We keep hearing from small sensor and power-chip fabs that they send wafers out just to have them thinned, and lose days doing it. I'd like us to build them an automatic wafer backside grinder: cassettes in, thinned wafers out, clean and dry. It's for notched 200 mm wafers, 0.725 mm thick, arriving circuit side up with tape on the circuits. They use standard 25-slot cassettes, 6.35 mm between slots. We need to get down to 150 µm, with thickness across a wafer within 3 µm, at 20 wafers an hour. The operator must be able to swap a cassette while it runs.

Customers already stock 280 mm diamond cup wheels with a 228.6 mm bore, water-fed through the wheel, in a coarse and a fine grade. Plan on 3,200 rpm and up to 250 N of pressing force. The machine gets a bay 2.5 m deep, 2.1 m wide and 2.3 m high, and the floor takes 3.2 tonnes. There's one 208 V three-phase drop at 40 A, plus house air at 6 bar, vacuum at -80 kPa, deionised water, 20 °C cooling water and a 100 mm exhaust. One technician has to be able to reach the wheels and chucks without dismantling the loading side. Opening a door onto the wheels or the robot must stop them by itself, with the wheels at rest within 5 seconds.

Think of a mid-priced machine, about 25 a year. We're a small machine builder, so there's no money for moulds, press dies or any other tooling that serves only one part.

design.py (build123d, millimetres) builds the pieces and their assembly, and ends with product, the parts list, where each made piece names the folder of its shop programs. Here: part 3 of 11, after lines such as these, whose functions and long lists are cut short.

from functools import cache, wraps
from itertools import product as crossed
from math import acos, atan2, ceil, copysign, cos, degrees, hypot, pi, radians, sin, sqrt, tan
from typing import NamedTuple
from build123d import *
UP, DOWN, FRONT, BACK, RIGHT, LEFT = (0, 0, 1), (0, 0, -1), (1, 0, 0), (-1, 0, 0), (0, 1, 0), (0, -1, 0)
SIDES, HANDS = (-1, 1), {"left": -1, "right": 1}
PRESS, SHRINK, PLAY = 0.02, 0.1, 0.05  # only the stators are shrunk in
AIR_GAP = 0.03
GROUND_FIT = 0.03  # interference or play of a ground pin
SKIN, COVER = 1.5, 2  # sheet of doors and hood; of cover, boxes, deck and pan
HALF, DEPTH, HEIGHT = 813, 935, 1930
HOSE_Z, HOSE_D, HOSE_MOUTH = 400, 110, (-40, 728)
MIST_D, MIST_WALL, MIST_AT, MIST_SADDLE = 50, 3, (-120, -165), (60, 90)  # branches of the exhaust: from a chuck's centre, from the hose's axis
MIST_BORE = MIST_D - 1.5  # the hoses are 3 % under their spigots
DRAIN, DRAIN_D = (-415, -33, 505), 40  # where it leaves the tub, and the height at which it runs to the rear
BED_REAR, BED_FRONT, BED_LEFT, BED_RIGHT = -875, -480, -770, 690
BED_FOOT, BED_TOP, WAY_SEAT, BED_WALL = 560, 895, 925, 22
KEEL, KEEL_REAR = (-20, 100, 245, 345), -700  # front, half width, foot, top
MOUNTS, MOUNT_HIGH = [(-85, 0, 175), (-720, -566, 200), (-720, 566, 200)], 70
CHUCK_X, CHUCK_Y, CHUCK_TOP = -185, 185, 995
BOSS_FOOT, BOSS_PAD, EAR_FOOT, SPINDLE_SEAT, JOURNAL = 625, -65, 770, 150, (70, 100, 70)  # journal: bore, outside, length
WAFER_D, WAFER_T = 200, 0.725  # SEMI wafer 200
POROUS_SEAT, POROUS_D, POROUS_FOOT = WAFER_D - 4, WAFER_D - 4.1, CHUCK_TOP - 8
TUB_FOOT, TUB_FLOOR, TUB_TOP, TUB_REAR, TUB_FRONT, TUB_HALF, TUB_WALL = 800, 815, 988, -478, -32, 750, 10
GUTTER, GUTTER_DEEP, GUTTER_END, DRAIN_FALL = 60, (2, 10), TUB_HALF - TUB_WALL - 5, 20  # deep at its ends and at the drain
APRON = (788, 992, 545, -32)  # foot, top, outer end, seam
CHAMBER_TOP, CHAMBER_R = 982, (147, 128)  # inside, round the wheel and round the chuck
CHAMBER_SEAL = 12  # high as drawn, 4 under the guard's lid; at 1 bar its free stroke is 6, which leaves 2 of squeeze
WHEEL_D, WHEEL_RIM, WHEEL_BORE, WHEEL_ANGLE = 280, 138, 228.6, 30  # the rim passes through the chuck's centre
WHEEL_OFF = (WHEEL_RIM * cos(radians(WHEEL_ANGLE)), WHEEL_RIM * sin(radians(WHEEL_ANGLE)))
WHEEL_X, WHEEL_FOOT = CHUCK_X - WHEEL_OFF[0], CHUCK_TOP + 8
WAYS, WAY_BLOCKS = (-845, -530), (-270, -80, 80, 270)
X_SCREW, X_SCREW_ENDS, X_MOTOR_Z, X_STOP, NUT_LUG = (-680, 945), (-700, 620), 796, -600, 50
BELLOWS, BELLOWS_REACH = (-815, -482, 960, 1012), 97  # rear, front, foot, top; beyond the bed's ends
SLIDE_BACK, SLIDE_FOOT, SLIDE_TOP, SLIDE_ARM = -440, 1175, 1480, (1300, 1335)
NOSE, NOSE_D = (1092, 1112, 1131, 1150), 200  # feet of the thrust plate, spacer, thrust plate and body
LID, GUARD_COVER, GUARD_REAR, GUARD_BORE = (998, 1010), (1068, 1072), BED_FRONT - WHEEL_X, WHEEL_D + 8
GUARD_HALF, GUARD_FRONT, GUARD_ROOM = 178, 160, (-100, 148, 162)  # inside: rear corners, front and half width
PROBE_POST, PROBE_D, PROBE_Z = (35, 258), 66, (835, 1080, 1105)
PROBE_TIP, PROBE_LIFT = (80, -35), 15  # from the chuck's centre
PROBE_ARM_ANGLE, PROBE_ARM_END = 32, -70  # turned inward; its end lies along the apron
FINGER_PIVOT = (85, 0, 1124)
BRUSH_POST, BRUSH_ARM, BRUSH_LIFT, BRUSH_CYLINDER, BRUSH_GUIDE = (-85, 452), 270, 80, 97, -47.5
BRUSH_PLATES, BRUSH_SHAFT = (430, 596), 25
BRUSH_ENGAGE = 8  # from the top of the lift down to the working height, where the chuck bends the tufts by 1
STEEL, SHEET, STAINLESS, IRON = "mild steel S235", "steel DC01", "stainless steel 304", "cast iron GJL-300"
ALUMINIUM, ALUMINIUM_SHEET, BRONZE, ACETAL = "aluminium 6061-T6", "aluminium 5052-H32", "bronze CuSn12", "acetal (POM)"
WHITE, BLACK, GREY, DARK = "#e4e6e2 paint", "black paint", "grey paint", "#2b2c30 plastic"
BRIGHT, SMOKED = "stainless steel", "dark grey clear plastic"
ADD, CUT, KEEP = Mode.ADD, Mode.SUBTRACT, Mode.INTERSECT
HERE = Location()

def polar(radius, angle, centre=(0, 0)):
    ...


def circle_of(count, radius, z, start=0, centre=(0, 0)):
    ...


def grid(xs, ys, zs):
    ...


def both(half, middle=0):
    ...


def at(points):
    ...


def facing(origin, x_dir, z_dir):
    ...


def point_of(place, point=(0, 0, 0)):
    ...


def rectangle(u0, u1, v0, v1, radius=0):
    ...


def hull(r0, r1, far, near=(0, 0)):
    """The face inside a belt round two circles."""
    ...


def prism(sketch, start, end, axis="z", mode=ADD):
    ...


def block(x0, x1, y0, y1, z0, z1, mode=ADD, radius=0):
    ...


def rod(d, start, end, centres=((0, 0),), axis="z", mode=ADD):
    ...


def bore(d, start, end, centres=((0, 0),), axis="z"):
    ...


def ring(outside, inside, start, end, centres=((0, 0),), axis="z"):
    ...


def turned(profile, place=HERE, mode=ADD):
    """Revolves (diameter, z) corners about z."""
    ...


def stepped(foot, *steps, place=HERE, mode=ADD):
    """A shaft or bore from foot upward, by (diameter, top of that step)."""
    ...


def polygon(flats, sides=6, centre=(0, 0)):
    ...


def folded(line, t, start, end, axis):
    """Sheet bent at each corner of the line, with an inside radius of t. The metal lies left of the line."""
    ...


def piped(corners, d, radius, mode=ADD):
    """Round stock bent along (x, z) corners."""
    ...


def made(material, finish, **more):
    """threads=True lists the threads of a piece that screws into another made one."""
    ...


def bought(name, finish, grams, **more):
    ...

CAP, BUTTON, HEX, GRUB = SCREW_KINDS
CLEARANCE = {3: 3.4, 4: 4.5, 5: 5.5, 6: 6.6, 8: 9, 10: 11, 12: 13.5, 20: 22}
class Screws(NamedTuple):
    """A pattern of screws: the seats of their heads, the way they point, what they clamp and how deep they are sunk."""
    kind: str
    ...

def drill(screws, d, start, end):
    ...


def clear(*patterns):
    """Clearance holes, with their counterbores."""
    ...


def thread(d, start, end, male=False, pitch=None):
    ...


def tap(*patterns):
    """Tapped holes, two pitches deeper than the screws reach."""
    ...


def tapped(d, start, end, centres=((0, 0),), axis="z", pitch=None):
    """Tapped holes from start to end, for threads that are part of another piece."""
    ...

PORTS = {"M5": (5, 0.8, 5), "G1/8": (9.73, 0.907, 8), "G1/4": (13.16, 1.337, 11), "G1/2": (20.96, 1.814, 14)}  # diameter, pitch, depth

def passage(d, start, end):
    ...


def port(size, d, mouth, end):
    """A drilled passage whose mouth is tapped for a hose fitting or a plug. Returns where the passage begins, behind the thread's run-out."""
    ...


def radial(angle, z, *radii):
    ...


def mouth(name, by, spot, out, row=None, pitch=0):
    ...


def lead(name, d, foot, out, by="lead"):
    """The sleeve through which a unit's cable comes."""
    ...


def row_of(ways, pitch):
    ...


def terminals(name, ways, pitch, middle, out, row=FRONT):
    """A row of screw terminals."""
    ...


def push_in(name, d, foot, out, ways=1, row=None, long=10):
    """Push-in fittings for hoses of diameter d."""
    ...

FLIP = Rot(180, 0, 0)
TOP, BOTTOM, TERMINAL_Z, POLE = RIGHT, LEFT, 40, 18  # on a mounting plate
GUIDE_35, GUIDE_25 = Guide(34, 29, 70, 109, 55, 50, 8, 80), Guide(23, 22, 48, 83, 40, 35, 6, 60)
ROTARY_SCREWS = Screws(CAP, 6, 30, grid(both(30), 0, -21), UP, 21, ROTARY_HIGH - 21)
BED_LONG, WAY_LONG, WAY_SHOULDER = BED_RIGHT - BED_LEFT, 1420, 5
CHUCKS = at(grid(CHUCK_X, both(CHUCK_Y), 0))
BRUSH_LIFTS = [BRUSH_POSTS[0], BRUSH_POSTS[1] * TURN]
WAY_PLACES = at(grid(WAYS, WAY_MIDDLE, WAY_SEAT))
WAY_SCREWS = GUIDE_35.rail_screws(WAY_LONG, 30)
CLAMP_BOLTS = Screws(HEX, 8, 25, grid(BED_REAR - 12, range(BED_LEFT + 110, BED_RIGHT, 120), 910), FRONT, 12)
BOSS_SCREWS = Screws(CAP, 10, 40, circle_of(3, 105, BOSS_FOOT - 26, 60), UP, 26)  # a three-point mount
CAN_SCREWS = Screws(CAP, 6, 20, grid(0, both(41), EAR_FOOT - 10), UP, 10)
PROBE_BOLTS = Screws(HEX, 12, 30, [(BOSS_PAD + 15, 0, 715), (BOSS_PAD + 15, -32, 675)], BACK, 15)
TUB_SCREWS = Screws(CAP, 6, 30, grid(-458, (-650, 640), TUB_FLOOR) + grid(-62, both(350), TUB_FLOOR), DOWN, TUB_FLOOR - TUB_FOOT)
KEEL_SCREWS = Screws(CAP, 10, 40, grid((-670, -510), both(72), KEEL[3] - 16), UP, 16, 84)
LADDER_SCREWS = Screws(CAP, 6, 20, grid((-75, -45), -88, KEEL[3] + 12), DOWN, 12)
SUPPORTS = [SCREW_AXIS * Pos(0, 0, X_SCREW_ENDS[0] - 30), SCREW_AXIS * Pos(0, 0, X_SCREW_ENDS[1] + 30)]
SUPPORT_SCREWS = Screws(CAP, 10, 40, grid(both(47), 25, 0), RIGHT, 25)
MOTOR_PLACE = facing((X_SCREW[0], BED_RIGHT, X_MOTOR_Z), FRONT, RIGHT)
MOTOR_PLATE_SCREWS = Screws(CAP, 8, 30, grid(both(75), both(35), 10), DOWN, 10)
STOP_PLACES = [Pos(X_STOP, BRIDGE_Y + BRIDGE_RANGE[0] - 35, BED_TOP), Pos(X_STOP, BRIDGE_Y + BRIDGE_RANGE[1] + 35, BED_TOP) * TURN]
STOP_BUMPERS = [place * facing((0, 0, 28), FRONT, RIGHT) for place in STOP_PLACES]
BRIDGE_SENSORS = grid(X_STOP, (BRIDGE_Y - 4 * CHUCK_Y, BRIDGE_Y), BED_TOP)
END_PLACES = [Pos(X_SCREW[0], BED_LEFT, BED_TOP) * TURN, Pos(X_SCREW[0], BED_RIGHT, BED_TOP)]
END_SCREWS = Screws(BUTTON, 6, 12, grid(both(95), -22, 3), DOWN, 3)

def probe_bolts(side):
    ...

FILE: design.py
@made(IRON, WHITE)
def make_bed():
    _, half, _, top = KEEL
    wall = BED_WALL
    ribs = (BED_LEFT, -477, -122, 100, 455, BED_RIGHT - wall)
    with BuildPart() as bed:
        # ribbed box, open below, with two shouldered rail seats and the lugs that stop the bridge
        block(BED_REAR, BED_FRONT, BED_LEFT, BED_RIGHT, BED_FOOT, BED_TOP)
        for left, right in zip(ribs, ribs[1:]):
            block(BED_REAR + wall, BED_FRONT - wall, left + wall, right, BED_FOOT, BED_TOP - 32, CUT, radius=20)
        prism(rectangle(BED_REAR + 45, BED_FRONT - 45, BED_FOOT + 35, 760, 20), BED_LEFT, BED_LEFT + 2 * wall, "y", CUT)
        for x in WAYS:
            block(*both(30, x), BED_LEFT, BED_RIGHT, BED_TOP, WAY_SEAT)
            block(x + GUIDE_35.wide / 2, x + 30, BED_LEFT, BED_RIGHT, WAY_SEAT, WAY_SEAT + WAY_SHOULDER)
        with Locations(*STOP_PLACES):
            block(*both(29), -40, 0, 0, 54)
        block(BED_REAR - 15, BED_REAR, BED_LEFT, BED_RIGHT, 850, 888)
        block(BED_FRONT, BED_FRONT + 35, BED_LEFT, BED_RIGHT, EAR_FOOT, TUB_FOOT)
        bore(60, BED_REAR, BED_FRONT, [(-620, 700), (370, 700)], "x")  # for lifting bars
        # rear legs
        for x, y, z in MOUNTS[1:]:
            sole = z + MOUNT_HIGH
            prism([(BED_REAR, BED_FOOT), (x - 70, sole), (x + 70, sole), (BED_FRONT, BED_FOOT)], *both(70, y), "y")
            prism([(BED_REAR + wall, BED_FOOT), (x - 52, sole + 16), (x + 52, sole + 16), (BED_FRONT - wall, BED_FOOT)], *both(70, y), "y", CUT)
            bore(26, sole, sole + 16, [(x, y)])
        for side in SIDES:  # seats for the keel
            block(KEEL_REAR, BED_FRONT, side * 60, side * (half + wall), top, BED_FOOT + wall)
        # spindle bosses on hollow arms, with ears for the brush lifts
        for side in SIDES:
            y = side * CHUCK_Y
            block(BED_FRONT, CHUCK_X, *both(100, y), 652, TUB_FOOT)
            block(BED_FRONT, CHUCK_X - 60, *both(78, y), 652, TUB_FOOT - wall, CUT, radius=20)
            stepped(BOSS_FOOT, (238, 652), (226, TUB_FOOT), place=Pos(CHUCK_X, y))
            block(CHUCK_X, BOSS_PAD, *both(55, y), 652, TUB_FOOT)
            block(-150, -35, side * 270, side * 505, EAR_FOOT, TUB_FOOT, radius=15)
            block(-200, -100, side * 250, side * 350, EAR_FOOT, TUB_FOOT, radius=15)
            bore(SPINDLE_SEAT, BOSS_FOOT, TUB_FOOT, [(CHUCK_X, y)])
            bore(30, EAR_FOOT, TUB_FOOT, [(BRUSH_POST[0], side * BRUSH_POST[1])])
            tap(probe_bolts(side))
        bore(116, BED_RIGHT - wall, BED_RIGHT, [(X_SCREW[0], X_MOTOR_Z)], "y")
        tapped(8, BED_TOP, BED_TOP - 32, BRIDGE_SENSORS, pitch=1)
        for (x, y, z), side in zip(map(point_of, STOP_BUMPERS), SIDES):
            tapped(6, y, y + side * 12, [(x, z)], "y")
            bore(10, y + side * 12, y + side * 40, [(x, z)], "y")  # drilled from the bed's end
        tap(WAY_SCREWS.moved(*WAY_PLACES), CLAMP_BOLTS, BOSS_SCREWS.moved(*CHUCKS), CAN_SCREWS.moved(*BRUSH_LIFTS), TUB_SCREWS,
            KEEL_SCREWS, SUPPORT_SCREWS.moved(*SUPPORTS), MOTOR_PLATE_SCREWS.moved(MOTOR_PLACE), END_SCREWS.moved(*END_PLACES))
    return bed.part


@made(IRON, WHITE)
def make_keel():
    """Reaches forward between the chuck spindles to the third mount."""
    front, half, foot, top = KEEL
    with BuildPart() as keel:
        block(KEEL_REAR, front, *both(half), foot, top)
        prism(rectangle(*both(half - 14), foot + 16, top - 16, 6), KEEL_REAR, front, "x", CUT)
        bore(26, foot, foot + 16, MOUNTS[:1])
        clear(KEEL_SCREWS)
        tap(LADDER_SCREWS.moved(HERE, Pos(0, 176)))
    return keel.part


@made(STEEL, WHITE)
def make_ladder_bar():
    with BuildPart() as bar:
        block(*both(25), *both(6), 270, TUB_FOOT)
    return bar.part


@made(STEEL, WHITE)
def make_ladder_rung():
    with BuildPart() as rung:
        rod(14, *both(KEEL[1] + 0.5), axis="y")
    return rung.part


@made(STEEL, WHITE)
def make_ladder_foot():
    with BuildPart() as foot:
        block(*both(25), *both(12.5), 0, 12)
        clear(LADDER_SCREWS.seen_from(Pos(-60, -88, KEEL[3])))
    return foot.part


MIST_PIPES = [point_of(chuck, (*MIST_AT, TUB_FOOT)) for chuck in CHUCKS]

@bought("flexible exhaust hose 100 with a branch 50 and a saddle spigot 50", "black rubber", 1350, material="rubber")
def make_exhaust_hose():
    way = [HOSE_MOUTH, (-170, HOSE_MOUTH[1]), (-170, HOSE_Z), (10 - DEPTH, HOSE_Z)]
    x, y, _ = MIST_PIPES[1]
    with BuildPart() as hose:
        piped(way, HOSE_D, 105)
        for z in range(512, 620, 15):
            rod(HOSE_D + 6, z, z + 5, [(-170, 0)])
        for branch, spigot, mode in ((MIST_D + 2 * MIST_WALL, MIST_D, ADD), (MIST_BORE, MIST_D - 2 * MIST_WALL, CUT)):  # to the two chambers
            rod(branch, HOSE_Z, TUB_FOOT - 10, [(x, y)], mode=mode)
            rod(spigot, -MIST_SADDLE[1], -30, [(x, HOSE_Z)], "y", mode)
        piped(way, HOSE_D - 10, 105, CUT)
    return hose.part


@bought("suction hose 50 x 640 with push-on cuffs", "black rubber", 330, material="rubber EPDM")
def make_chamber_mist_hose():
    reach = -MIST_PIPES[0][1] - MIST_SADDLE[0]
    way = [(0, 0), (reach, 0), (reach, TUB_FOOT - 10 - HOSE_Z)]
    with BuildPart() as hose:
        piped(way, MIST_D + 2 * MIST_WALL, 90)
        piped(way, MIST_BORE, 90, CUT)
    return hose.part


def hose_clip(d):
    with BuildPart() as clip:
        block(*both(6), *both(9), d / 2 - 2, d / 2 + 9)
        ring(d + 1.5, d, *both(6), axis="x")
    return clip.part


@bought("worm-drive hose clip 100 to 120", BRIGHT, 35)
def make_hose_clip():
    return hose_clip(HOSE_D)


@bought("drain hose 40", "grey rubber", 500, material="rubber EPDM")
def make_drain_hose():
    way = [(DRAIN[0], TUB_FOOT - 10), (DRAIN[0], DRAIN[2] + DRAIN_FALL), (70 - DEPTH, DRAIN[2]), (10 - DEPTH, DRAIN[2])]
    with BuildPart() as hose:
        piped(way, DRAIN_D + 8, 80)
        piped(way, DRAIN_D, 80, CUT)
    return hose.part


@bought("worm-drive hose clip 40 to 60", BRIGHT, 20)
def make_drain_clip():
    return hose_clip(DRAIN_D + 8)


# ---------------------------------------------------------------- air spindles

# Bearing air enters each body at one port and climbs a gallery to the plenums behind the journals and thrust faces.
# It leaves the films through the journals' vents, which purge the motor and the labyrinth
STACK_CIRCLE, NOSE_CIRCLE, GALLERY, JET_CIRCLE = 80, 87, 60, 56  # radii
PLENUM, PLENUM_DEEP, PLENUM_RING = (104, 132), 6, (100, 136, 5)
JETS, JET, JET_LONG, JET_FEED = 8, 0.6, 3, 3
CHUCK_AIR, CHUCK_AIR_Z, CHUCK_WATER, CHUCK_WATER_Z = 20, (612, 893), (112.5, 292.5), 504  # angles and heights of the ports
WHEEL_AIR, WHEEL_AIR_Z = 120, (1163, 1312)
JACKET, JACKET_D, JACKET_SEALS = (1200, 1455), 144, (1187, 1468)  # cooling water between wheel spindle and slide
JACKET_PORTS = [(-20, 1235), (20, 1440)]
SEAL_DEEP, SEAL_CORD, SEAL_GROOVE = 2.4, 3, 4.15
TOP_PLAY, PORT_RELIEF = 0.15, SPINDLE_SEAT + 2  # the stator swells the upper land by 0.065; its O-ring passes the ports freely
JOURNAL_CLOSES = 0.02  # by this the fit in the body (7 MPa) closes a journal's bore, so it is honed so much over size
JOURNAL_BORE, JOURNAL_SEAT, THRUST_RING = JOURNAL[0] + JOURNAL_CLOSES, JOURNAL[1] + GROUND_FIT, (140, 575, 590)  # ring: seat, face, back
CHUCK_BODY_FOOT = 556
SHAFT_D, ROTOR_SEAT = JOURNAL[0] - 2 * AIR_GAP, 50 + PRESS
LEAD_HOLE, CHUCK_LEAD, WHEEL_LEAD = 14, polar(51, 180), polar(51, WHEEL_AIR)
MAST_AT = polar(62, 30)  # and its mirror image, as the fine spindle is turned by WHEEL_AIR
LOWER_PLENUM_Z = NOSE[0] + PLENUM_RING[2] + PLENUM_DEEP / 2
AIR_PLUGS = [Screws(GRUB, 5, 6, radial(angle, z, d / 2), (*polar(-1, angle), 0), 0) for angle, z, d in
             ((CHUCK_AIR, CHUCK_AIR_Z[1], SPINDLE_SEAT - PLAY), (WHEEL_AIR, WHEEL_AIR_Z[1], JACKET_D), (WHEEL_AIR, LOWER_PLENUM_Z, NOSE_D))]
UNION_SCREWS = Screws(CAP, 5, 20, [(0, 30, 12)], DOWN, 12)  # the shaft carries the union; this keeps its case from turning
CHUCK_UNION, WHEEL_UNION = Pos(0, 0, 431) * FLIP, Pos(0, 0, 1522)
CHUCK_STACK = Screws(CAP, 8, 110, circle_of(4, STACK_CIRCLE, 461), UP, 95, 30)
CHUCK_TABLE_SCREWS = Screws(CAP, 8, 30, circle_of(3, 23, 955), DOWN, 20, 10)
CHUCK_SCREWS = Screws(CAP, 5, 20, circle_of(3, 114, 971, 60), DOWN, 6, 6)  # three, so that they don't warp the ceramic
NOSE_SCREWS = Screws(CAP, 6, 70, circle_of(2, NOSE_CIRCLE, NOSE[0] + 6, 90), UP, 52, 6)  # with the next four, evenly round the stack at 8 kN each
CARTRIDGE_SCREWS = Screws(CAP, 8, 90, [seat for start in (30, 150) for seat in circle_of(2, NOSE_CIRCLE, NOSE[0] + 9, start)], UP, 74, 9)
WHEEL_CAP_SCREWS = Screws(CAP, 6, 30, circle_of(3, 67.5, 1515, 60), DOWN, 13, 7)
HUB_SCREWS = Screws(CAP, 8, 30, circle_of(4, 21, 1041), UP, 16, 15)
WHEEL_BACK, WATER_Z, WHEEL_JETS = 1038, 1033, 12
WHEEL_SCREWS = Screws(CAP, 6, 30, circle_of(6, 125, WHEEL_BACK - 21), UP, 21, 9)
NECK_SCREWS = Screws(CAP, 4, 30, [seat for start in (60, 120) for seat in circle_of(2, 39.5, GUARD_COVER[0], start)], UP, NOSE[0] - GUARD_COVER[0])
GUARD_WALL_Y = (GUARD_HALF + GUARD_ROOM[2]) / 2
GUARD_SCREWS = Screws(CAP, 6, 70, grid(10, both(GUARD_WALL_Y), GUARD_COVER[1]) + grid(GUARD_FRONT - 6, both(140), GUARD_COVER[1]), DOWN, GUARD_COVER[1] - LID[1])
GUARD_FLIP = Pos(0, 0, LID[1] + GUARD_COVER[1]) * FLIP
GUARD_MOUNT_SCREWS = Screws(CAP, 8, 90, grid(GUARD_ROOM[0], both(144), LID[1] + 12), BACK, GUARD_ROOM[0] - GUARD_REAR)  # low, against the seal's lift
GUARD_FRONT_SCREWS = Screws(CAP, 6, 20, grid(GUARD_FRONT - 6, both(GUARD_WALL_Y), (1026, 1056)), BACK, GUARD_FRONT - 6 - GUARD_ROOM[1], 6)
PROBE_SLOT = (WHEEL_OFF[0] + PROBE_TIP[0], WHEEL_OFF[1] + PROBE_TIP[1])
SLOT_HOLES = both(31, PROBE_SLOT[1])


def plugged_passage(plug, radius):
    """A cross drilling from the plug's seat inward to a radius."""
    x, y, z = plug.seats[0]
    passage(4, (x, y, z), *radial(degrees(atan2(y, x)), z, radius))
    tap(plug)


def thrust_jets(face, back):
    """The plenum in the back of a thrust plate, and the jets from it to the face."""
    way = 1 if face > back else -1
    turned(rectangle(*PLENUM, back, back + way * PLENUM_DEEP), mode=CUT)
    bore(JET_FEED, back, face - way * JET_LONG, circle_of(JETS, JET_CIRCLE, 0))
    bore(JET, back, face, circle_of(JETS, JET_CIRCLE, 0))


def vent_recess(back):
    """Leads the spent air of a thrust face and the journal behind it to that journal's vent."""
    bore(JOURNAL[1] - 12, back - 3, back)


def seal_groove(z):
    turned(rectangle(SPINDLE_SEAT - 2 * SEAL_DEEP, SPINDLE_SEAT, *both(SEAL_GROOVE / 2, z)), mode=CUT)


@bought("O-ring 145 x 3", "black rubber", 4, material="rubber EPDM")
def make_spindle_seal():
    with BuildPart() as seal:
        Torus((SPINDLE_SEAT - SEAL_DEEP) / 2, SEAL_CORD / 2)
    return seal.part


@made(BRONZE, "bronze")
def make_air_journal():
    inside, seat, long = JOURNAL_BORE, JOURNAL_SEAT, JOURNAL[2]
    root, land = JOURNAL[1] - 6, 9
    with BuildPart() as bush:
        turned([(inside, 0), (seat - 1, 0), (seat, 1.5), (seat, land), (root, land), (root, long - land), (seat, long - land), (seat, long), (inside, long)])
        for z, k in crossed((18, long - 18), range(JETS)):
            turned([(0, -1), (JET, -1), (JET, JET_LONG - 0.55), (JET_FEED, JET_LONG), (JET_FEED, 20), (0, 20)],
                   Rot(0, 0, 360 * k / JETS) * facing((inside / 2, 0, z), UP, FRONT), CUT)
        bore(5, 0, long, [polar((inside + root) / 4, 180 / JETS)])
    return bush.part


@bought("rotary union for water and vacuum, M16 x 1.5, 4000 rpm", BRIGHT, 550)
def make_union_case():
    with BuildPart() as case:
        stepped(0, (72, UNION_SCREWS.grip), (45, 70))
        rod(20, 0, 52, [(0, 55)], "x")
        push_in("hose", 8, (43, 0, 63), UP)
        bore(20 + PLAY, 0, 40)
        bore(8, 40, 59)
        bore(6, 0, 46, [(0, 55)], "x")
        bore(5, 55, 66, [(43, 0)])
        clear(UNION_SCREWS)
    return case.part


@bought("rotary union for water and vacuum, M16 x 1.5, 4000 rpm", BRIGHT, 100)
def make_union_rotor():
    with BuildPart() as rotor:
        stepped(-24, (16, -9), (20, 39.9))
        bore(8, -24, 40)
        thread(16, (0, 0, -9), (0, 0, -24), male=True, pitch=1.5)
    return rotor.part


@made(STAINLESS, BRIGHT)
def make_chuck_spindle_body():
    with BuildPart() as body:
        stepped(CHUCK_BODY_FOOT, (185, BOSS_FOOT - 26), (236, BOSS_FOOT), (SPINDLE_SEAT - PLAY, 928))
        stepped(CHUCK_BODY_FOOT, THRUST_RING[::2], (JOURNAL[1], 660), (90, 858), (JOURNAL[1], 928), mode=CUT)
        seal_groove(TUB_FOOT + TUB_WALL / 2)
        port("G1/8", 7, *radial(CHUCK_AIR, CHUCK_AIR_Z[0], 118, JOURNAL[1] / 2 - 1))
        bore(6, THRUST_RING[2], CHUCK_AIR_Z[1] + 4, [polar(GALLERY, CHUCK_AIR)])
        bore(6, CHUCK_BODY_FOOT, CHUCK_AIR_Z[0], [polar(STACK_CIRCLE, CHUCK_AIR)])
        plugged_passage(AIR_PLUGS[0], JOURNAL[1] / 2 - 1)
        passage(5, *radial(CHUCK_AIR + 180, 565, 93, 69))
        clear(BOSS_SCREWS)
        tap(CHUCK_STACK)
    return body.part


@made(BRONZE, "bronze")
def make_chuck_thrust_ring():
    """Sets the end float: it is lapped to the ground recess's depth, less the runner and both films."""
    seat, face, back = THRUST_RING
    with BuildPart() as washer:
        ring(seat + GROUND_FIT, 72, face, back)
        thrust_jets(face, back)
        vent_recess(back)
    return washer.part


@made("stainless steel 420", BRIGHT)
def make_chuck_shaft():
    with BuildPart() as shaft:
        stepped(440, (30, 470), (ROTOR_SEAT, 530), (64, CHUCK_BODY_FOOT + AIR_GAP), (130, THRUST_RING[1] - AIR_GAP), (SHAFT_D, 935))
        bore(10, 440, 935)
        tapped(16, 440, 460, pitch=1.5)
        tap(CHUCK_TABLE_SCREWS)
    return shaft.part


@made(BRONZE, "bronze")
def make_chuck_thrust_plate():
    with BuildPart() as plate:
        ring(185, 66, 537, CHUCK_BODY_FOOT)
        thrust_jets(CHUCK_BODY_FOOT, 537)
        prism(hull(4.5, 4.5, polar(STACK_CIRCLE, CHUCK_AIR), polar(GALLERY, CHUCK_AIR)), 537, 537 + PLENUM_DEEP, mode=CUT)
        bore(6, 537, CHUCK_BODY_FOOT, [polar(STACK_CIRCLE, CHUCK_AIR)])
        clear(CHUCK_STACK)
    return plate.part


@made(STAINLESS, BRIGHT)
def make_chuck_motor_housing():
    with BuildPart() as housing:
        rod(182, 467, 537)
        stepped(467, (130 - SHRINK, 532), (66, 537), mode=CUT)
        for angle in CHUCK_WATER:
            port("G1/8", 6, *radial(angle, CHUCK_WATER_Z, 91, 64))
        clear(CHUCK_STACK)
    return housing.part


@bought("frameless torque motor 130, 208 V, 8 N m, with encoder on the motor cable and sealed cooling jacket", "copper", 2600)
def make_chuck_stator():
    with BuildPart() as stator:
        ring(130, 80, 477, 532)
        turned(rectangle(124, 130, *both(15, CHUCK_WATER_Z)), mode=CUT)
        lead("motor", 9, (*CHUCK_LEAD, 477), DOWN)
    return stator.part


@bought("frameless torque motor 130, 208 V, 8 N m, with encoder on the motor cable and sealed cooling jacket", "blackened steel", 1100)
def make_chuck_rotor():
    with BuildPart() as rotor:
        ring(79, 50, 477, 530)
    return rotor.part


@made(ALUMINIUM, BLACK)
def make_chuck_spindle_cap():
    with BuildPart() as cap:
        rod(180, 431, 467)
        stepped(431, (34, 445), (130, 467), mode=CUT)
        bore(LEAD_HOLE, 431, 445, [CHUCK_LEAD])
        clear(CHUCK_STACK)
        tap(UNION_SCREWS.moved(CHUCK_UNION))
    return cap.part


@made(STAINLESS, BRIGHT)
def make_chuck_table():
    with BuildPart() as table:  # its skirt is a labyrinth over the spindle
        stepped(905, (166, 945), (246, 965))
        stepped(905, (SPINDLE_SEAT + 2, 935), (10, 965), mode=CUT)
        clear(CHUCK_TABLE_SCREWS)
        tap(CHUCK_SCREWS)
    return table.part


@made("ceramic Al2O3", "#e9e4d6 plastic")
def make_chuck_base():
    floor = POROUS_FOOT
    with BuildPart() as base:  # wafer chuck 200
        stepped(965, (246, 977), (WAFER_D + 10, CHUCK_TOP))
        stepped(965, (10, floor), (POROUS_SEAT, CHUCK_TOP), mode=CUT)
        for d in (60, 120, 180):  # vacuum channels
            turned(rectangle(d - 4, d + 4, floor - 2, floor), mode=CUT)
        block(*both(90), *both(2), floor - 2, floor, CUT)
        drill(CHUCK_SCREWS, 6.2, 0, CHUCK_SCREWS.grip)  # wide, for the scatter of firing
        drill(CHUCK_SCREWS, 10.5, -CHUCK_SCREWS.sunk, 0)
    return base.part


@made("ceramic Al2O3", "#8c9cab plastic")
def make_porous_plate():
    """Once it is bonded in, the machine's own wheel grinds it flush with the base's rim."""
    with BuildPart() as plate:  # porous alumina
        rod(POROUS_D, POROUS_FOOT, CHUCK_TOP)
    return plate.part


@bought("silicon wafer 200 mm", "#59606b paint", 53, prop=True)
def make_wafer():
    edge = WAFER_D / 2
    with BuildPart() as wafer:
        rod(WAFER_D, 0, WAFER_T)
        prism([(edge - 1, 0), (edge + 1, -2), (edge + 1, 2)], 0, WAFER_T, mode=CUT)
    return wafer.part


def nose_air(foot, top):
    """Takes air down through the nose's rings to the lower thrust plate."""
    bore(4, foot, top, [polar(NOSE_CIRCLE - 2, WHEEL_AIR)])


def rim_plugs(foot, top):
    """The ends of the plugged drillings in a thrust plate's rim"""
    for angle in range(15, 360, 30):
        passage(3, *radial(angle, (foot + top) / 2, NOSE_D / 2, NOSE_D / 2 - 2))


@made(STAINLESS, BRIGHT)
def make_wheel_spindle_body():
    with BuildPart() as body:
        stepped(NOSE[3], (NOSE_D, SLIDE_FOOT), (SPINDLE_SEAT - PLAY, JACKET[0]), (JACKET_D, JACKET[1]), (SPINDLE_SEAT - TOP_PLAY, 1502))
        stepped(NOSE[3], (JOURNAL[1], 1220), (90, 1277), (JOURNAL[1], 1347), (110, 1367), (120 - SHRINK, 1502), mode=CUT)
        for z in JACKET_SEALS:
            seal_groove(z)
        port("G1/8", 6, *radial(WHEEL_AIR, WHEEL_AIR_Z[0], NOSE_D / 2, JOURNAL[1] / 2 - 1))
        bore(5, NOSE[3], WHEEL_AIR_Z[1] + 4, [polar(GALLERY, WHEEL_AIR)])
        nose_air(NOSE[3], WHEEL_AIR_Z[0])
        plugged_passage(AIR_PLUGS[1], JOURNAL[1] / 2 - 1)
        clear(CARTRIDGE_SCREWS)
        tap(NOSE_SCREWS, WHEEL_CAP_SCREWS)
    return body.part


@made(BRONZE, "bronze")
def make_upper_thrust_plate():
    with BuildPart() as plate:
        ring(NOSE_D, 72, *NOSE[2:])
        thrust_jets(*NOSE[2:])
        vent_recess(NOSE[3])
        nose_air(*NOSE[2:])
        rim_plugs(*NOSE[2:])
        clear(NOSE_SCREWS, CARTRIDGE_SCREWS)
    return plate.part


@made(STAINLESS, BRIGHT)
def make_thrust_spacer():
    with BuildPart() as spacer:
        ring(NOSE_D, 154, *NOSE[1:3])
        nose_air(*NOSE[1:3])
        passage(5, *radial(2 * WHEEL_AIR, sum(NOSE[1:3]) / 2, NOSE_D / 2, 76))  # vent
        clear(NOSE_SCREWS, CARTRIDGE_SCREWS)
    return spacer.part


@made(BRONZE, "bronze")
def make_lower_thrust_plate():
    with BuildPart() as plate:
        ring(NOSE_D, 66, *NOSE[:2])
        turned(rectangle(*PLENUM_RING[:2], NOSE[0], NOSE[0] + PLENUM_RING[2]), mode=CUT)
        thrust_jets(NOSE[1], NOSE[0] + PLENUM_RING[2])
        nose_air(LOWER_PLENUM_Z - 3, NOSE[1])
        rim_plugs(*NOSE[:2])
        plugged_passage(AIR_PLUGS[2], GALLERY)
        clear(NOSE_SCREWS, CARTRIDGE_SCREWS)
        tap(NECK_SCREWS._replace(seats=circle_of(6, 39.5, GUARD_COVER[0])))  # six, as the two spindles stand differently turned
    return plate.part


@made(BRONZE, "bronze")
def make_plenum_ring():
    inside, outside, thick = PLENUM_RING
    with BuildPart() as closure:  # bonded, as a tight fit would dish the lapped plate
        ring(outside - 2 * PLAY, inside + 2 * PLAY, NOSE[0], NOSE[0] + thick)
    return closure.part


@made("stainless steel 420", BRIGHT)
def make_wheel_shaft():
    with BuildPart() as shaft:
        stepped(1057, (64, NOSE[1] + AIR_GAP), (150, NOSE[2] - AIR_GAP), (SHAFT_D, 1377), (ROTOR_SEAT, 1485), (30, 1513))
        bore(10, 1057, 1513)
        tapped(16, 1513, 1493, pitch=1.5)
        tap(HUB_SCREWS)
    return shaft.part


@bought("frameless spindle motor 120, 208 V 3.7 kW, 4000 rpm", "copper", 5800)
def make_wheel_stator():
    with BuildPart() as stator:
        ring(120, 76, 1367, 1487)
        lead("motor", 10, (*WHEEL_LEAD, 1487), UP)
    return stator.part


@bought("frameless spindle motor 120, 208 V 3.7 kW, 4000 rpm", "blackened steel", 1800)
def make_wheel_rotor():
    with BuildPart() as rotor:
        ring(75, 50, 1377, 1477)
    return rotor.part


@made(ALUMINIUM, BLACK)
def make_wheel_spindle_cap():
    with BuildPart() as cap:
        ring(SPINDLE_SEAT - 1, 34, 1502, 1522)
        bore(17, 1502, 1522, [WHEEL_LEAD])  # grips the cable's conduit
        tapped(8, 1522, 1506, [MAST_AT, (-MAST_AT[0], -MAST_AT[1])])
        clear(WHEEL_CAP_SCREWS)
        tap(UNION_SCREWS.moved(WHEEL_UNION, Rot(0, 0, -WHEEL_AIR) * WHEEL_UNION))
    return cap.part


@made(STAINLESS, BRIGHT)
def make_wheel_hub():
    """Four passages take the water from the shaft to the gallery in the wheel's bore."""
    with BuildPart() as hub:
        stepped(WATER_Z - 7, (WHEEL_BORE - PLAY, WHEEL_BACK), (WHEEL_D, 1048), (100, 1062))
        stepped(WATER_Z - 3, (10, 1057), (64 + PLAY, 1062), mode=CUT)
        for angle in range(45, 360, 90):
            passage(4, *radial(angle, WATER_Z, WHEEL_BORE / 2, 3))
        clear(HUB_SCREWS)
        tap(WHEEL_SCREWS)
    return hub.part


def cup_wheel():
    with BuildPart() as wheel:
        ring(WHEEL_D, WHEEL_BORE, WHEEL_FOOT + 5, WHEEL_BACK)
        rod(WHEEL_BORE + 10, *both(2.5, WATER_Z), mode=CUT)
        for k in range(WHEEL_JETS):  # from the gallery to the inner edge of the teeth
            angle = 360 * (k + 0.5) / WHEEL_JETS
            passage(2.5, *radial(angle, WATER_Z, WHEEL_BORE / 2 + 2), *radial(angle, WHEEL_FOOT, WHEEL_RIM - 2))
        with BuildSketch(Plane.XY.offset(WHEEL_FOOT)):
            with PolarLocations(WHEEL_RIM, 36):
                Rectangle(3, 19)
        extrude(amount=5)
        clear(WHEEL_SCREWS)
    return wheel.part


@bought("diamond cup wheel 280, 325 mesh, with water gallery and feed holes", "aluminium", 1400)
def make_coarse_wheel():
    return cup_wheel()


@bought("diamond cup wheel 280, 2000 mesh, with water gallery and feed holes", "aluminium", 1400)
def make_fine_wheel():
    return cup_wheel()


def guard_room(foot, top, play=0, mode=ADD):
    """The right half of the room within the guard's walls."""
    rear, front, half = GUARD_ROOM
    prism([(rear + play, 0), (front - play, 0), (front - play, half - play), (rear + play, half - play, 11)], foot, top, mode=mode)
    rod(GUARD_BORE - 2 * play, foot, top, mode=mode)


@made(ACETAL, DARK)
def make_guard_neck():
    with BuildPart() as neck:
        ring(92, 66, GUARD_COVER[1], NOSE[0])
        clear(NECK_SCREWS)
    return neck.part


@made(ACETAL, DARK)
def make_guard_cover():
    """One half of the guard's top. It rides with the spindle between the walls, and lifts out of them for a change of wheel."""
    with BuildPart() as cover:
        guard_room(*GUARD_COVER, 1)
        block(*both(GUARD_HALF), -GUARD_HALF, 0.3, *GUARD_COVER, CUT)
        bore(66, *GUARD_COVER)
        clear(NECK_SCREWS)
    return cover.part


@made(ACETAL, DARK)
def make_wheel_guard():
    """A side wall with half of the back; turned over, it is the other side.
    Screwed to the bridge, so that the lid passes over the chucks and under the probes at any height of the slide."""
    foot, top = LID[1], GUARD_COVER[1]
    with BuildPart() as guard:
        block(GUARD_REAR, GUARD_ROOM[1], 0, GUARD_HALF, foot, top)
        guard_room(foot, top, mode=CUT)
        clear(GUARD_SCREWS, GUARD_MOUNT_SCREWS.moved(HERE, GUARD_FLIP))
        tap(GUARD_FRONT_SCREWS)
    return guard.part


@made(ACETAL, DARK)
def make_guard_front():
    foot, top, back = LID[1], GUARD_COVER[1], GUARD_ROOM[1]
    with BuildPart() as front:
        block(back, GUARD_FRONT, *both(GUARD_HALF), foot, top)
        clear(GUARD_FRONT_SCREWS, GUARD_SCREWS)
        bore(10, GUARD_FRONT - 3, GUARD_FRONT, [(y, foot + 12) for y in SLOT_HOLES], "x")
    return front.part


@made(ACETAL, DARK)
def make_guard_lid():
    x, y = PROBE_SLOT
    with BuildPart() as lid:
        prism([(GUARD_REAR, -GUARD_HALF), (22, -GUARD_HALF, 10), (52, -160, 20), (268, -160, 130), (268, 208, 130),
               (60, 208, 40), (0, GUARD_HALF, 20), (GUARD_REAR, GUARD_HALF)], *LID)
        bore(GUARD_BORE, *LID)
        block(x - 30, x + 16, *both(24, y), *LID, CUT, radius=12)  # for the probe and the jet that washes its tip
        bore(3, LID[1] - 5, LID[1], grid(x, SLOT_HOLES, 0))
        tap(GUARD_SCREWS)
    return lid.part


# ---------------------------------------------------------------- tub and aprons

APRON_SCREWS = Screws(BUTTON, 6, 12, grid(TUB_FRONT + COVER, (-385, -82, 18, 321), 966) + grid(TUB_FRONT + COVER, (-92, -50, 48, 90), 823), BACK, COVER)
CUPS = at(grid(0, both(CHUCK_Y), 878))
CUP_R, CUP_BACK = 43, TUB_FRONT + COVER
SPIGOT_D, SPIGOT_X, CUP_DRAIN, CUP_DRAIN_Z = 63.5, 6, 10, -20  # the spigots drain through the aprons into the tub
CUP_DRAINS = [(cup.position.Y, cup.position.Z + CUP_DRAIN_Z) for cup in CUPS]
SEAL_STEM = (-82, 121)  # from the chuck's centre


@made("PP", DARK)
def make_tub_floor():
    """A gutter runs under both chambers, and falls 1 in 100 from each end to the drain."""
    shallow, deep = (TUB_FLOOR - depth for depth in GUTTER_DEEP)
    with BuildPart() as gutter:
        prism([(-GUTTER_END, TUB_FLOOR), (-GUTTER_END, shallow), (DRAIN[1], deep), (GUTTER_END, shallow), (GUTTER_END, TUB_FLOOR)],
              *both(GUTTER / 2, DRAIN[0]), "x")
    with BuildPart() as floor:
        block(TUB_REAR, TUB_FRONT, *both(TUB_HALF), TUB_FOOT, TUB_FLOOR)
        add(gutter, mode=CUT)
        bore(DRAIN_D + 0.2, TUB_FOOT, TUB_FLOOR, [DRAIN])
        bore(MIST_D + 0.2, TUB_FOOT, TUB_FLOOR, MIST_PIPES)
        bore(SPINDLE_SEAT + 0.2, TUB_FOOT, TUB_FLOOR, grid(CHUCK_X, both(CHUCK_Y), 0))
        bore(30, TUB_FOOT, TUB_FLOOR, grid(BRUSH_POST[0], both(BRUSH_POST[1]), 0))
        bore(9.5, TUB_FOOT, TUB_FLOOR, [point_of(chuck, SEAL_STEM) for chuck in CHUCKS])
        clear(TUB_SCREWS)
    return floor.part


@made("PP", DARK)
def make_tub_front():
    with BuildPart() as wall:
        block(TUB_FRONT - TUB_WALL, TUB_FRONT, *both(TUB_HALF), TUB_FLOOR, TUB_TOP)
        tap(APRON_SCREWS)
        bore(CUP_DRAIN + 0.2, TUB_FRONT - TUB_WALL, TUB_FRONT, CUP_DRAINS, "x")
    return wall.part


@made("PP", DARK)
def make_tub_back():
    with BuildPart() as wall:
        block(0, TUB_WALL, *both(TUB_HALF), 0, BELLOWS[2] - TUB_FLOOR)
    return wall.part


@made("PP", DARK)
def make_tub_end():
    with BuildPart() as wall:
        block(0, TUB_FRONT - TUB_REAR - 2 * TUB_WALL, *both(TUB_WALL / 2), 0, TUB_TOP - TUB_FLOOR)
    return wall.part


def chamber_ring(foot, top, inside=0, outside=TUB_WALL):
    for more, mode in ((outside, ADD), (inside, CUT)):
        prism(hull(CHAMBER_R[0] + more, CHAMBER_R[1] + more, (0, 0), (-WHEEL_OFF[0], -WHEEL_OFF[1])), foot, top, mode=mode)


@made("PP", DARK)
def make_chamber_wall():
    with BuildPart() as wall:  # one strip, bent hot and welded shut
        chamber_ring(TUB_FLOOR, CHAMBER_TOP)
        lean = 90 - degrees(acos((CHAMBER_R[0] - CHAMBER_R[1]) / WHEEL_RIM))
        with Locations(Rot(0, 0, WHEEL_ANGLE - lean) * Pos(-WHEEL_RIM / 2, 0)):
            block(*both(0.2), 0, WHEEL_D, TUB_FLOOR, CHAMBER_TOP, CUT)
        with Locations(Rot(0, 0, WHEEL_ANGLE + lean) * Pos(-WHEEL_RIM / 2, 0)):
            prism(rectangle(*both(35), *both(20, TUB_FLOOR), 10), -WHEEL_D, 0, "y", CUT)  # scupper
    return wall.part


@bought("fabric-reinforced inflatable seal 10 x 12 for 1 bar, endless, with saddle foot and air stem", "black rubber", 110, material="rubber EPDM")
def make_chamber_seal():
    with BuildPart() as seal:
        chamber_ring(CHAMBER_TOP + 3, CHAMBER_TOP + CHAMBER_SEAL)
        chamber_ring(CHAMBER_TOP, CHAMBER_TOP + 3, -2, TUB_WALL + 3)
        for skirt in ((TUB_WALL - 1, TUB_WALL + 3), (-2, 0)):  # its foot grips the wall's edge from both sides
            chamber_ring(CHAMBER_TOP - 12, CHAMBER_TOP, *skirt)
        rod(10, TUB_FOOT - 12, TUB_TOP, [SEAL_STEM])
        bore(4, TUB_FOOT - 12, CHAMBER_TOP, [SEAL_STEM])
        mouth("air", "fitting", (*SEAL_STEM, TUB_FOOT - 12), DOWN)
    return seal.part


@made("PP", DARK)
def make_standpipe():
    """Two stand round the brush shafts; a third hangs under the tub as its drain."""
    with BuildPart() as pipe:
        ring(40, 30, TUB_FLOOR, 940)
    return pipe.part


@made("PP", DARK)
def make_mist_pipe():
    """Draws mist through its sides, high over the wet floor; its closed top sheds the spray."""
    with BuildPart() as pipe:
        rod(MIST_D, -45, 85)
        bore(MIST_D - 8, -45, 80)
        for angle in range(0, 360, 90):
            passage(24, *radial(angle, 64, MIST_D / 2, 15))
    return pipe.part


def apron(start, end):
    with BuildPart() as plate:
        block(TUB_FRONT, CUP_BACK, start, end, *APRON[:2])
        clear(APRON_SCREWS)
        bore(CUP_DRAIN + 2, TUB_FRONT, CUP_BACK, CUP_DRAINS, "x")
        for _, y, z in APRON_SCREWS.seats[:4]:  # the upper screws stand in slots
            prism(hull(*2 * [CLEARANCE[APRON_SCREWS.d] / 2], (y + 5, z), (y - 5, z)), TUB_FRONT, CUP_BACK, "x", CUT)
    return plate.part


@made(STAINLESS, BRIGHT)
def make_left_apron():
    return apron(-APRON[2], APRON[3] - 1)


@made(STAINLESS, BRIGHT)
def make_right_apron():
    return apron(APRON[3] + 1, APRON[2])


@made(STAINLESS, BRIGHT)
def make_drip_cup():
    inside = CUP_R - SKIN
    with BuildPart() as wall:
        folded([(CUP_BACK, -CUP_R), (CUP_R, -CUP_R, inside), (CUP_R, CUP_R, inside), (CUP_BACK, CUP_R)], SKIN, 0, 72, "z")
    return wall.part


@made(STAINLESS, BRIGHT)
def make_drip_cup_floor():
    with BuildPart() as floor:
        prism([(CUP_BACK, -CUP_R), (CUP_R, -CUP_R, CUP_R), (CUP_R, CUP_R, CUP_R), (CUP_BACK, CUP_R)], -SKIN, 0)
        bore(60, -SKIN, 0, [(SPIGOT_X, 0)])
    return floor.part


@made(STAINLESS, BRIGHT)
def make_drip_cup_spigot():
    with BuildPart() as spigot:
        rod(SPIGOT_D, -28, -SKIN)
        bore(SPIGOT_D - 2 * SKIN, -26, -SKIN)  # its floor and outlet
        bore(CUP_DRAIN + 0.2, -SPIGOT_D / 2, 0, [(0, CUP_DRAIN_Z)], "x")
    return spigot.part


@made(STAINLESS, BRIGHT)
def make_cup_drain():
    with BuildPart() as pipe:
        ring(CUP_DRAIN, CUP_DRAIN - 2, 0, 19)
    return pipe.part


# ---------------------------------------------------------------- probes

def probe_aim(side):
    """The gauge head's place, turned toward the point that it gauges."""
    x, y = PROBE_POST[0], side * PROBE_POST[1]
    dx, dy = CHUCK_X + PROBE_TIP[0] - x, side * CHUCK_Y + PROBE_TIP[1] - y
    return Pos(x, y) * Rot(0, 0, degrees(atan2(dy, dx))), round(hypot(dx, dy))


PROBES = [Pos(PROBE_POST[0], side * PROBE_POST[1]) * Rot(0, 0, 180 + side * PROBE_ARM_ANGLE) for side in SIDES]
GAUGES, PROBE_REACHES = zip(*map(probe_aim, SIDES))
NOZZLE_BLOCK = (35, 9)  # half length and half thickness
NOZZLES = [place * Pos(78, side * (PROBE_D / 2 + NOZZLE_BLOCK[1]), PROBE_Z[1] + 14) for place, side in zip(PROBES, SIDES)]
PROBE_PLATES = [Pos(BOSS_PAD + PROBE_BOLTS.grip / 2, side * CHUCK_Y) * Rot(0, 0, 90 - 90 * side) for side in SIDES]
OUTRIGGER = (728, 756)  # where it is welded to its plate
PROBE_WAY = (12, 22, 22)  # the groove for the gauge's lines: width, its middle from the axis, height of the cover's notches
PROBE_FLAT = 29  # from the axis
POST_COVER_SCREWS = Screws(CAP, 3, 10, grid(-PROBE_FLAT - COVER, both(10.5), (PROBE_Z[0] + 10, sum(PROBE_Z[:2]) / 2, PROBE_Z[1] - 10)), FRONT, COVER)
NOZZLE_WAY, NOZZLE_TUBE, NOZZLE_BEND, NOZZLE_Z = [(28, 0), (79, 0), (84, -43)], (5, 3), 12, -6
JETS_AT = [Pos(0, 0, NOZZLE_Z) * Rot(lean, 0, 0) for lean in (40, -14)]  # turned in their glands to aim at the gauge's tip
POST_SCREW = Screws(CAP, 10, 40, [(0, 0, PROBE_Z[0] - 20)], UP, 20, 20)
PROBE_ARM_SCREWS = Screws(CAP, 6, 30, grid(-8, both(20), PROBE_Z[2] - 7), DOWN, 18, 7)
GAUGE_SCREWS = Screws(CAP, 4, 30, grid((42, 62), 0, PROBE_Z[1] + 5), UP, 20, 5)


def nozzle_screws(side):
    return Screws(CAP, 4, 30, grid(both(20), side * NOZZLE_BLOCK[1], 4), (0, -side, 0), 2 * NOZZLE_BLOCK[1])


@made(ALUMINIUM, WHITE)
def make_probe_plate():
    ear, half = PROBE_POST[1] - CHUCK_Y + PROBE_D / 2, PROBE_BOLTS.grip / 2
    corners = [(-52, 655, 3), (0, 655, 3), (52, OUTRIGGER[0] - 10, 8), (ear, OUTRIGGER[0] - 10, 3), (ear, OUTRIGGER[1] + 10, 3), (-52, OUTRIGGER[1] + 10, 3)]
    with BuildPart() as plate:
        prism(corners, -half, half, "x")
        clear(PROBE_BOLTS.seen_from(Pos(BOSS_PAD + half, 0)))
    return plate.part

@made(ALUMINIUM, WHITE)
def make_probe_outrigger():
    """Cranked under the apron and over the handler's deck; the post stands on its origin."""
    plate, apron, deck = (x - PROBE_POST[0] for x in (BOSS_PAD + PROBE_BOLTS.grip, CUP_BACK + 4, 0))
    (foot, crank), top, half = OUTRIGGER, PROBE_Z[0], PROBE_D / 2
    with BuildPart() as outrigger:
        prism([(plate, foot), (deck, foot, 15), (deck, top - 40, 11), (half, top - 40), (half, top), (apron, top, 5), (apron, crank, 11), (plate, crank)],
              -half, half, "y")
        prism([(plate, -half), (half, -half, half), (half, half, half), (plate, half)], foot, top, mode=KEEP)
        clear(POST_SCREW)
    return outrigger.part


@made(ALUMINIUM, WHITE)
def make_probe_post():
    wide, out, _ = PROBE_WAY
    with BuildPart() as post:
        rod(PROBE_D, *PROBE_Z[:2])
        block(-PROBE_D / 2, -PROBE_FLAT, *both(PROBE_D / 2), *PROBE_Z[:2], CUT)
        block(*both(PROBE_FLAT - out, -out), *both(wide / 2), *PROBE_Z[:2], CUT)
        tap(POST_SCREW, PROBE_ARM_SCREWS, POST_COVER_SCREWS)
    return post.part


@made(ALUMINIUM_SHEET, WHITE)
def make_post_cover():
    wide, _, notch = PROBE_WAY
    with BuildPart() as cover:
        block(-PROBE_FLAT - COVER, -PROBE_FLAT, *both(15), PROBE_Z[0] + 0.5, PROBE_Z[1] - 0.5)
        for end in PROBE_Z[:2]:
            prism(rectangle(*both(wide / 2), *both(notch, end), 4), -PROBE_D / 2, 0, "x", CUT)
        clear(POST_COVER_SCREWS)
    return cover.part


def probe_arm(side):
    half, turn, within = PROBE_D / 2, radians(PROBE_ARM_ANGLE), PROBES[side > 0].inverse()
    long, slant = (PROBE_POST[0] - PROBE_ARM_END) / cos(turn), side * half * tan(turn)
    with BuildPart() as arm:
        prism([(-half, -half, half), (long - slant, -half, 2), (long + slant, half, 2), (-half, half, half)], *PROBE_Z[1:])
        clear(PROBE_ARM_SCREWS, GAUGE_SCREWS.moved(within * GAUGES[side > 0]))
        tap(nozzle_screws(side).moved(within * NOZZLES[side > 0]))
    return arm.part


@made(STAINLESS, BRIGHT)
def make_left_probe_arm():
    return probe_arm(-1)


@made(STAINLESS, BRIGHT)
def make_right_probe_arm():
    return probe_arm(1)


GAUGE = "in-process gauge head, 0.1 um, RS-422 output, with air lift"


@bought(GAUGE, "black plastic", 450)
def make_gauge_head():
    (x, _, z), foot = FINGER_PIVOT, PROBE_Z[2]
    folds = [(34 - k // 2 - 6 * (k % 2), -6 + 3.5 * k) for k in range(12)]
    with BuildPart() as head:
        prism(rectangle(*both(23), foot, foot + 34, 7), -42, 32, "x")
        fillet(head.faces().sort_by(Axis.X)[0].edges(), 3)
        prism(rectangle(*both(21), foot, foot + 32, 5), 32, 54, "x")
        prism(rectangle(*both(26), foot, foot + 37, 3), 54, 74, "x")
        for d, low, high in ((3, 37, 44), (7, 44, 47)):  # the screws that limit the finger's lift
            rod(d, foot + low, foot + high, grid(64, both(17), 0))
        with Locations(Pos(x, 0, z) * Rot(0, -PROBE_LIFT / 2, 0)):  # the boot
            turned([(0, -15), (26, -15), (26, -9), *folds, (22, 38), (0, 38)], facing((0, 0, 0), RIGHT, FRONT))
            block(-6, 40, *both(3), *both(8), CUT)
        bore(5, *both(10), [(x, z)], "y")
        for hand, side in HANDS.items():
            lead(f"{hand} lead", 4, (24, -side * 21, z), (0, -side, 0), "screw")
            push_in(f"{hand} air", 4, (16, -side * 21, z), (0, -side, 0), long=3)
        tap(GAUGE_SCREWS)
    return head.part


def gauge_finger(tip):
    reach, drop = tip - FINGER_PIVOT[0], CHUCK_TOP + WAFER_T - FINGER_PIVOT[2]
    with BuildPart() as finger:
        piped([(0, 0), (reach, 0), (reach, drop)], 4, 15)
        rod(5 - PLAY, *both(9.9), axis="y")
    return finger.part


@bought(GAUGE, BRIGHT, 25)
def make_gauge_finger():
    return gauge_finger(PROBE_REACHES[0])


@bought(GAUGE, BRIGHT, 28)
def make_long_gauge_finger():
    return gauge_finger(PROBE_REACHES[1])


@made(STAINLESS, BRIGHT)
def make_nozzle_block():
    long, thick = NOZZLE_BLOCK
    with BuildPart() as body:
        block(*both(long), *both(thick), -14, 11)
        for side in SIDES:
            port("G1/8", 6, (side * long, 0, NOZZLE_Z), (0, 0, NOZZLE_Z))
        clear(nozzle_screws(1))
    return body.part


@bought("bendable stainless coolant nozzle 5 x 100 with swivel gland G1/8", BRIGHT, 30)
def make_water_nozzle():
    (major, pitch, deep), face = PORTS["G1/8"], NOZZLE_BLOCK[0]
    with BuildPart() as nozzle:
        rod(major, face + 1 - deep, face + 9, axis="x")
        prism(polygon(13), face, face + 5, "x")
        prism(polygon(12), face + 8, face + 18, "x")
        piped(NOZZLE_WAY, NOZZLE_TUBE[0], NOZZLE_BEND)
        piped(NOZZLE_WAY, NOZZLE_TUBE[1], NOZZLE_BEND, CUT)
        thread(major, (face, 0, 0), (face + 1 - deep, 0, 0), male=True, pitch=pitch)
    return nozzle.part


# ---------------------------------------------------------------- brush arms

LOW_PLATE, HIGH_PLATE = BRUSH_PLATES
BRUSH_DRIVE = Pos(0, 0, LOW_PLATE) * Rot(0, 0, 90)
BRUSH_DRIVES = [BRUSH_DRIVE * Rot(0, 0, -side * 30) for side in SIDES]  # the actuators' outer ends stand forward
BRUSH_PLATE, LIFTER_NOSE, ROD_END, FILTER_AT, FILTER_STUD = (45, -63, 128), (22, 1.5), 8, Pos(0, 113, LOW_PLATE), 8
SLEEVE_SCREWS = Screws(CAP, 5, 20, circle_of(2, 25, HIGH_PLATE + 6, 90), UP, 10, 6)
ROD_SCREWS = Screws(CAP, 6, 20, [(0, BRUSH_GUIDE, LOW_PLATE + 7)], UP, 5, 7)
BRUSH_ARM_SCREWS = Screws(CAP, 5, 20, grid(0, both(7), 958), DOWN, 8)
BRUSH_STRIPS = [facing((-s * BRUSH_PLATE[0], 50, HIGH_PLATE + 8), (0, -s, 0), (-s, 0, 0)) for s in SIDES]  # on the edge that looks to the front
STRIP_SCREWS, BRUSH_AIR_X = Screws(CAP, 3, 10, grid(both(29), 0, 4), DOWN, 4), -8
BRUSH_LID_SCREWS = Screws(BUTTON, 4, 12, grid((-BRUSH_ARM - 27.5, 23), 0, 978), DOWN, 3)
BRUSH_MOTOR_SCREWS = Screws(CAP, 3, 10, grid(both(16, -BRUSH_ARM), 0, 963), DOWN, 5, 10)


@made(ALUMINIUM, BLACK)
def make_brush_sleeve():
    with BuildPart() as sleeve:
        stepped(HIGH_PLATE + 16, (66, EAR_FOOT - 10), (96, EAR_FOOT))
        stepped(HIGH_PLATE + 16, (32, HIGH_PLATE + 46), (28, EAR_FOOT - 30), (32, EAR_FOOT), mode=CUT)
        clear(CAN_SCREWS)
        tap(SLEEVE_SCREWS)
    return sleeve.part


@bought("plain bush 25 x 32 x 30", "bronze", 70)
def make_brush_bush():
    with BuildPart() as bush:
        ring(32 + PRESS, 25, 0, 30)
    return bush.part


@made(ALUMINIUM, BLACK)
def make_brush_head_plate():
    half, *ends = BRUSH_PLATE
    with BuildPart() as plate:
        block(*both(half), *ends, HIGH_PLATE, HIGH_PLATE + 16, radius=3)
        bore(28, HIGH_PLATE, HIGH_PLATE + 16)
        bore(BRUSH_SHAFT, HIGH_PLATE, HIGH_PLATE + 16, ROD_SCREWS.seats)
        tapped(LIFTER_NOSE[0], HIGH_PLATE + 16, HIGH_PLATE, [(0, BRUSH_CYLINDER)], pitch=LIFTER_NOSE[1])
        clear(SLEEVE_SCREWS)
        tap(*(STRIP_SCREWS.moved(place) for place in BRUSH_STRIPS))
    return plate.part


@bought("terminal block, 10 ways, with screw flanges", "#58a878 plastic", 30, material="PA6")
def make_brush_terminals():
    with BuildPart() as strip:
        block(*both(33), *both(6), 0, 4, radius=2)
        prism([(-14, 0), (14, 0), (14, 12), (6, 18), (-6, 18), (-14, 12)], *both(25.5), "x")
        bore(3.4, 15, 18, row_of(10, 5))
        terminals("cable", 10, 5, (0, 14, 7), TOP)
        terminals("sensors", 10, 5, (0, -14, 7), BOTTOM)
        clear(STRIP_SCREWS)
    return strip.part


@made(ALUMINIUM, BLACK)
def make_brush_lift_plate():
    half, *ends = BRUSH_PLATE
    with BuildPart() as plate:
        block(*both(half), *ends, LOW_PLATE, LOW_PLATE + 12, radius=3)
        bore(28, LOW_PLATE, LOW_PLATE + 12)
        for side in SIDES:
            bore(4, side * half, side * (half - 7), [(y, LOW_PLATE + 6) for y in (-45, 55)], "x")
        clear(ROD_SCREWS)
        tapped(ROD_END, LOW_PLATE, LOW_PLATE + 12, [(0, BRUSH_CYLINDER)])
        tapped(FILTER_STUD, LOW_PLATE, LOW_PLATE + 12, [point_of(FILTER_AT)])
        tap(ROTARY_SCREWS.moved(*BRUSH_DRIVES))
    return plate.part


@made(STAINLESS, BRIGHT)
def make_brush_guide_rod():
    with BuildPart() as guide:
        stepped(LOW_PLATE + 12, (BRUSH_SHAFT - 2 * PLAY, HIGH_PLATE + 18), (28, HIGH_PLATE + 30))
        tapped(ROD_SCREWS.d, LOW_PLATE + 12, LOW_PLATE + 30)
    return guide.part


@bought("in-line air filter 25, 5 um, with stud M8", BRIGHT, 120)
def make_brush_filter():
    """In the air line of the brush's motor."""
    with BuildPart() as bowl:
        turned([(0, -104), (19, -104), (25, -100), (25, 0), (FILTER_STUD, 0), (FILTER_STUD, 15), (0, 15)])
        prism(polygon(15), -122, -104)
        thread(FILTER_STUD, (0, 0, 0), (0, 0, 15), male=True)
        push_in("in", 4, (0, 0, -122), DOWN)
        push_in("out", 4, (0, -12, -90), LEFT, long=6)
    return bowl.part


BRUSH_LIFTER = f"three-position air cylinder 32, strokes {BRUSH_ENGAGE} and {BRUSH_LIFT}, with reed switches"
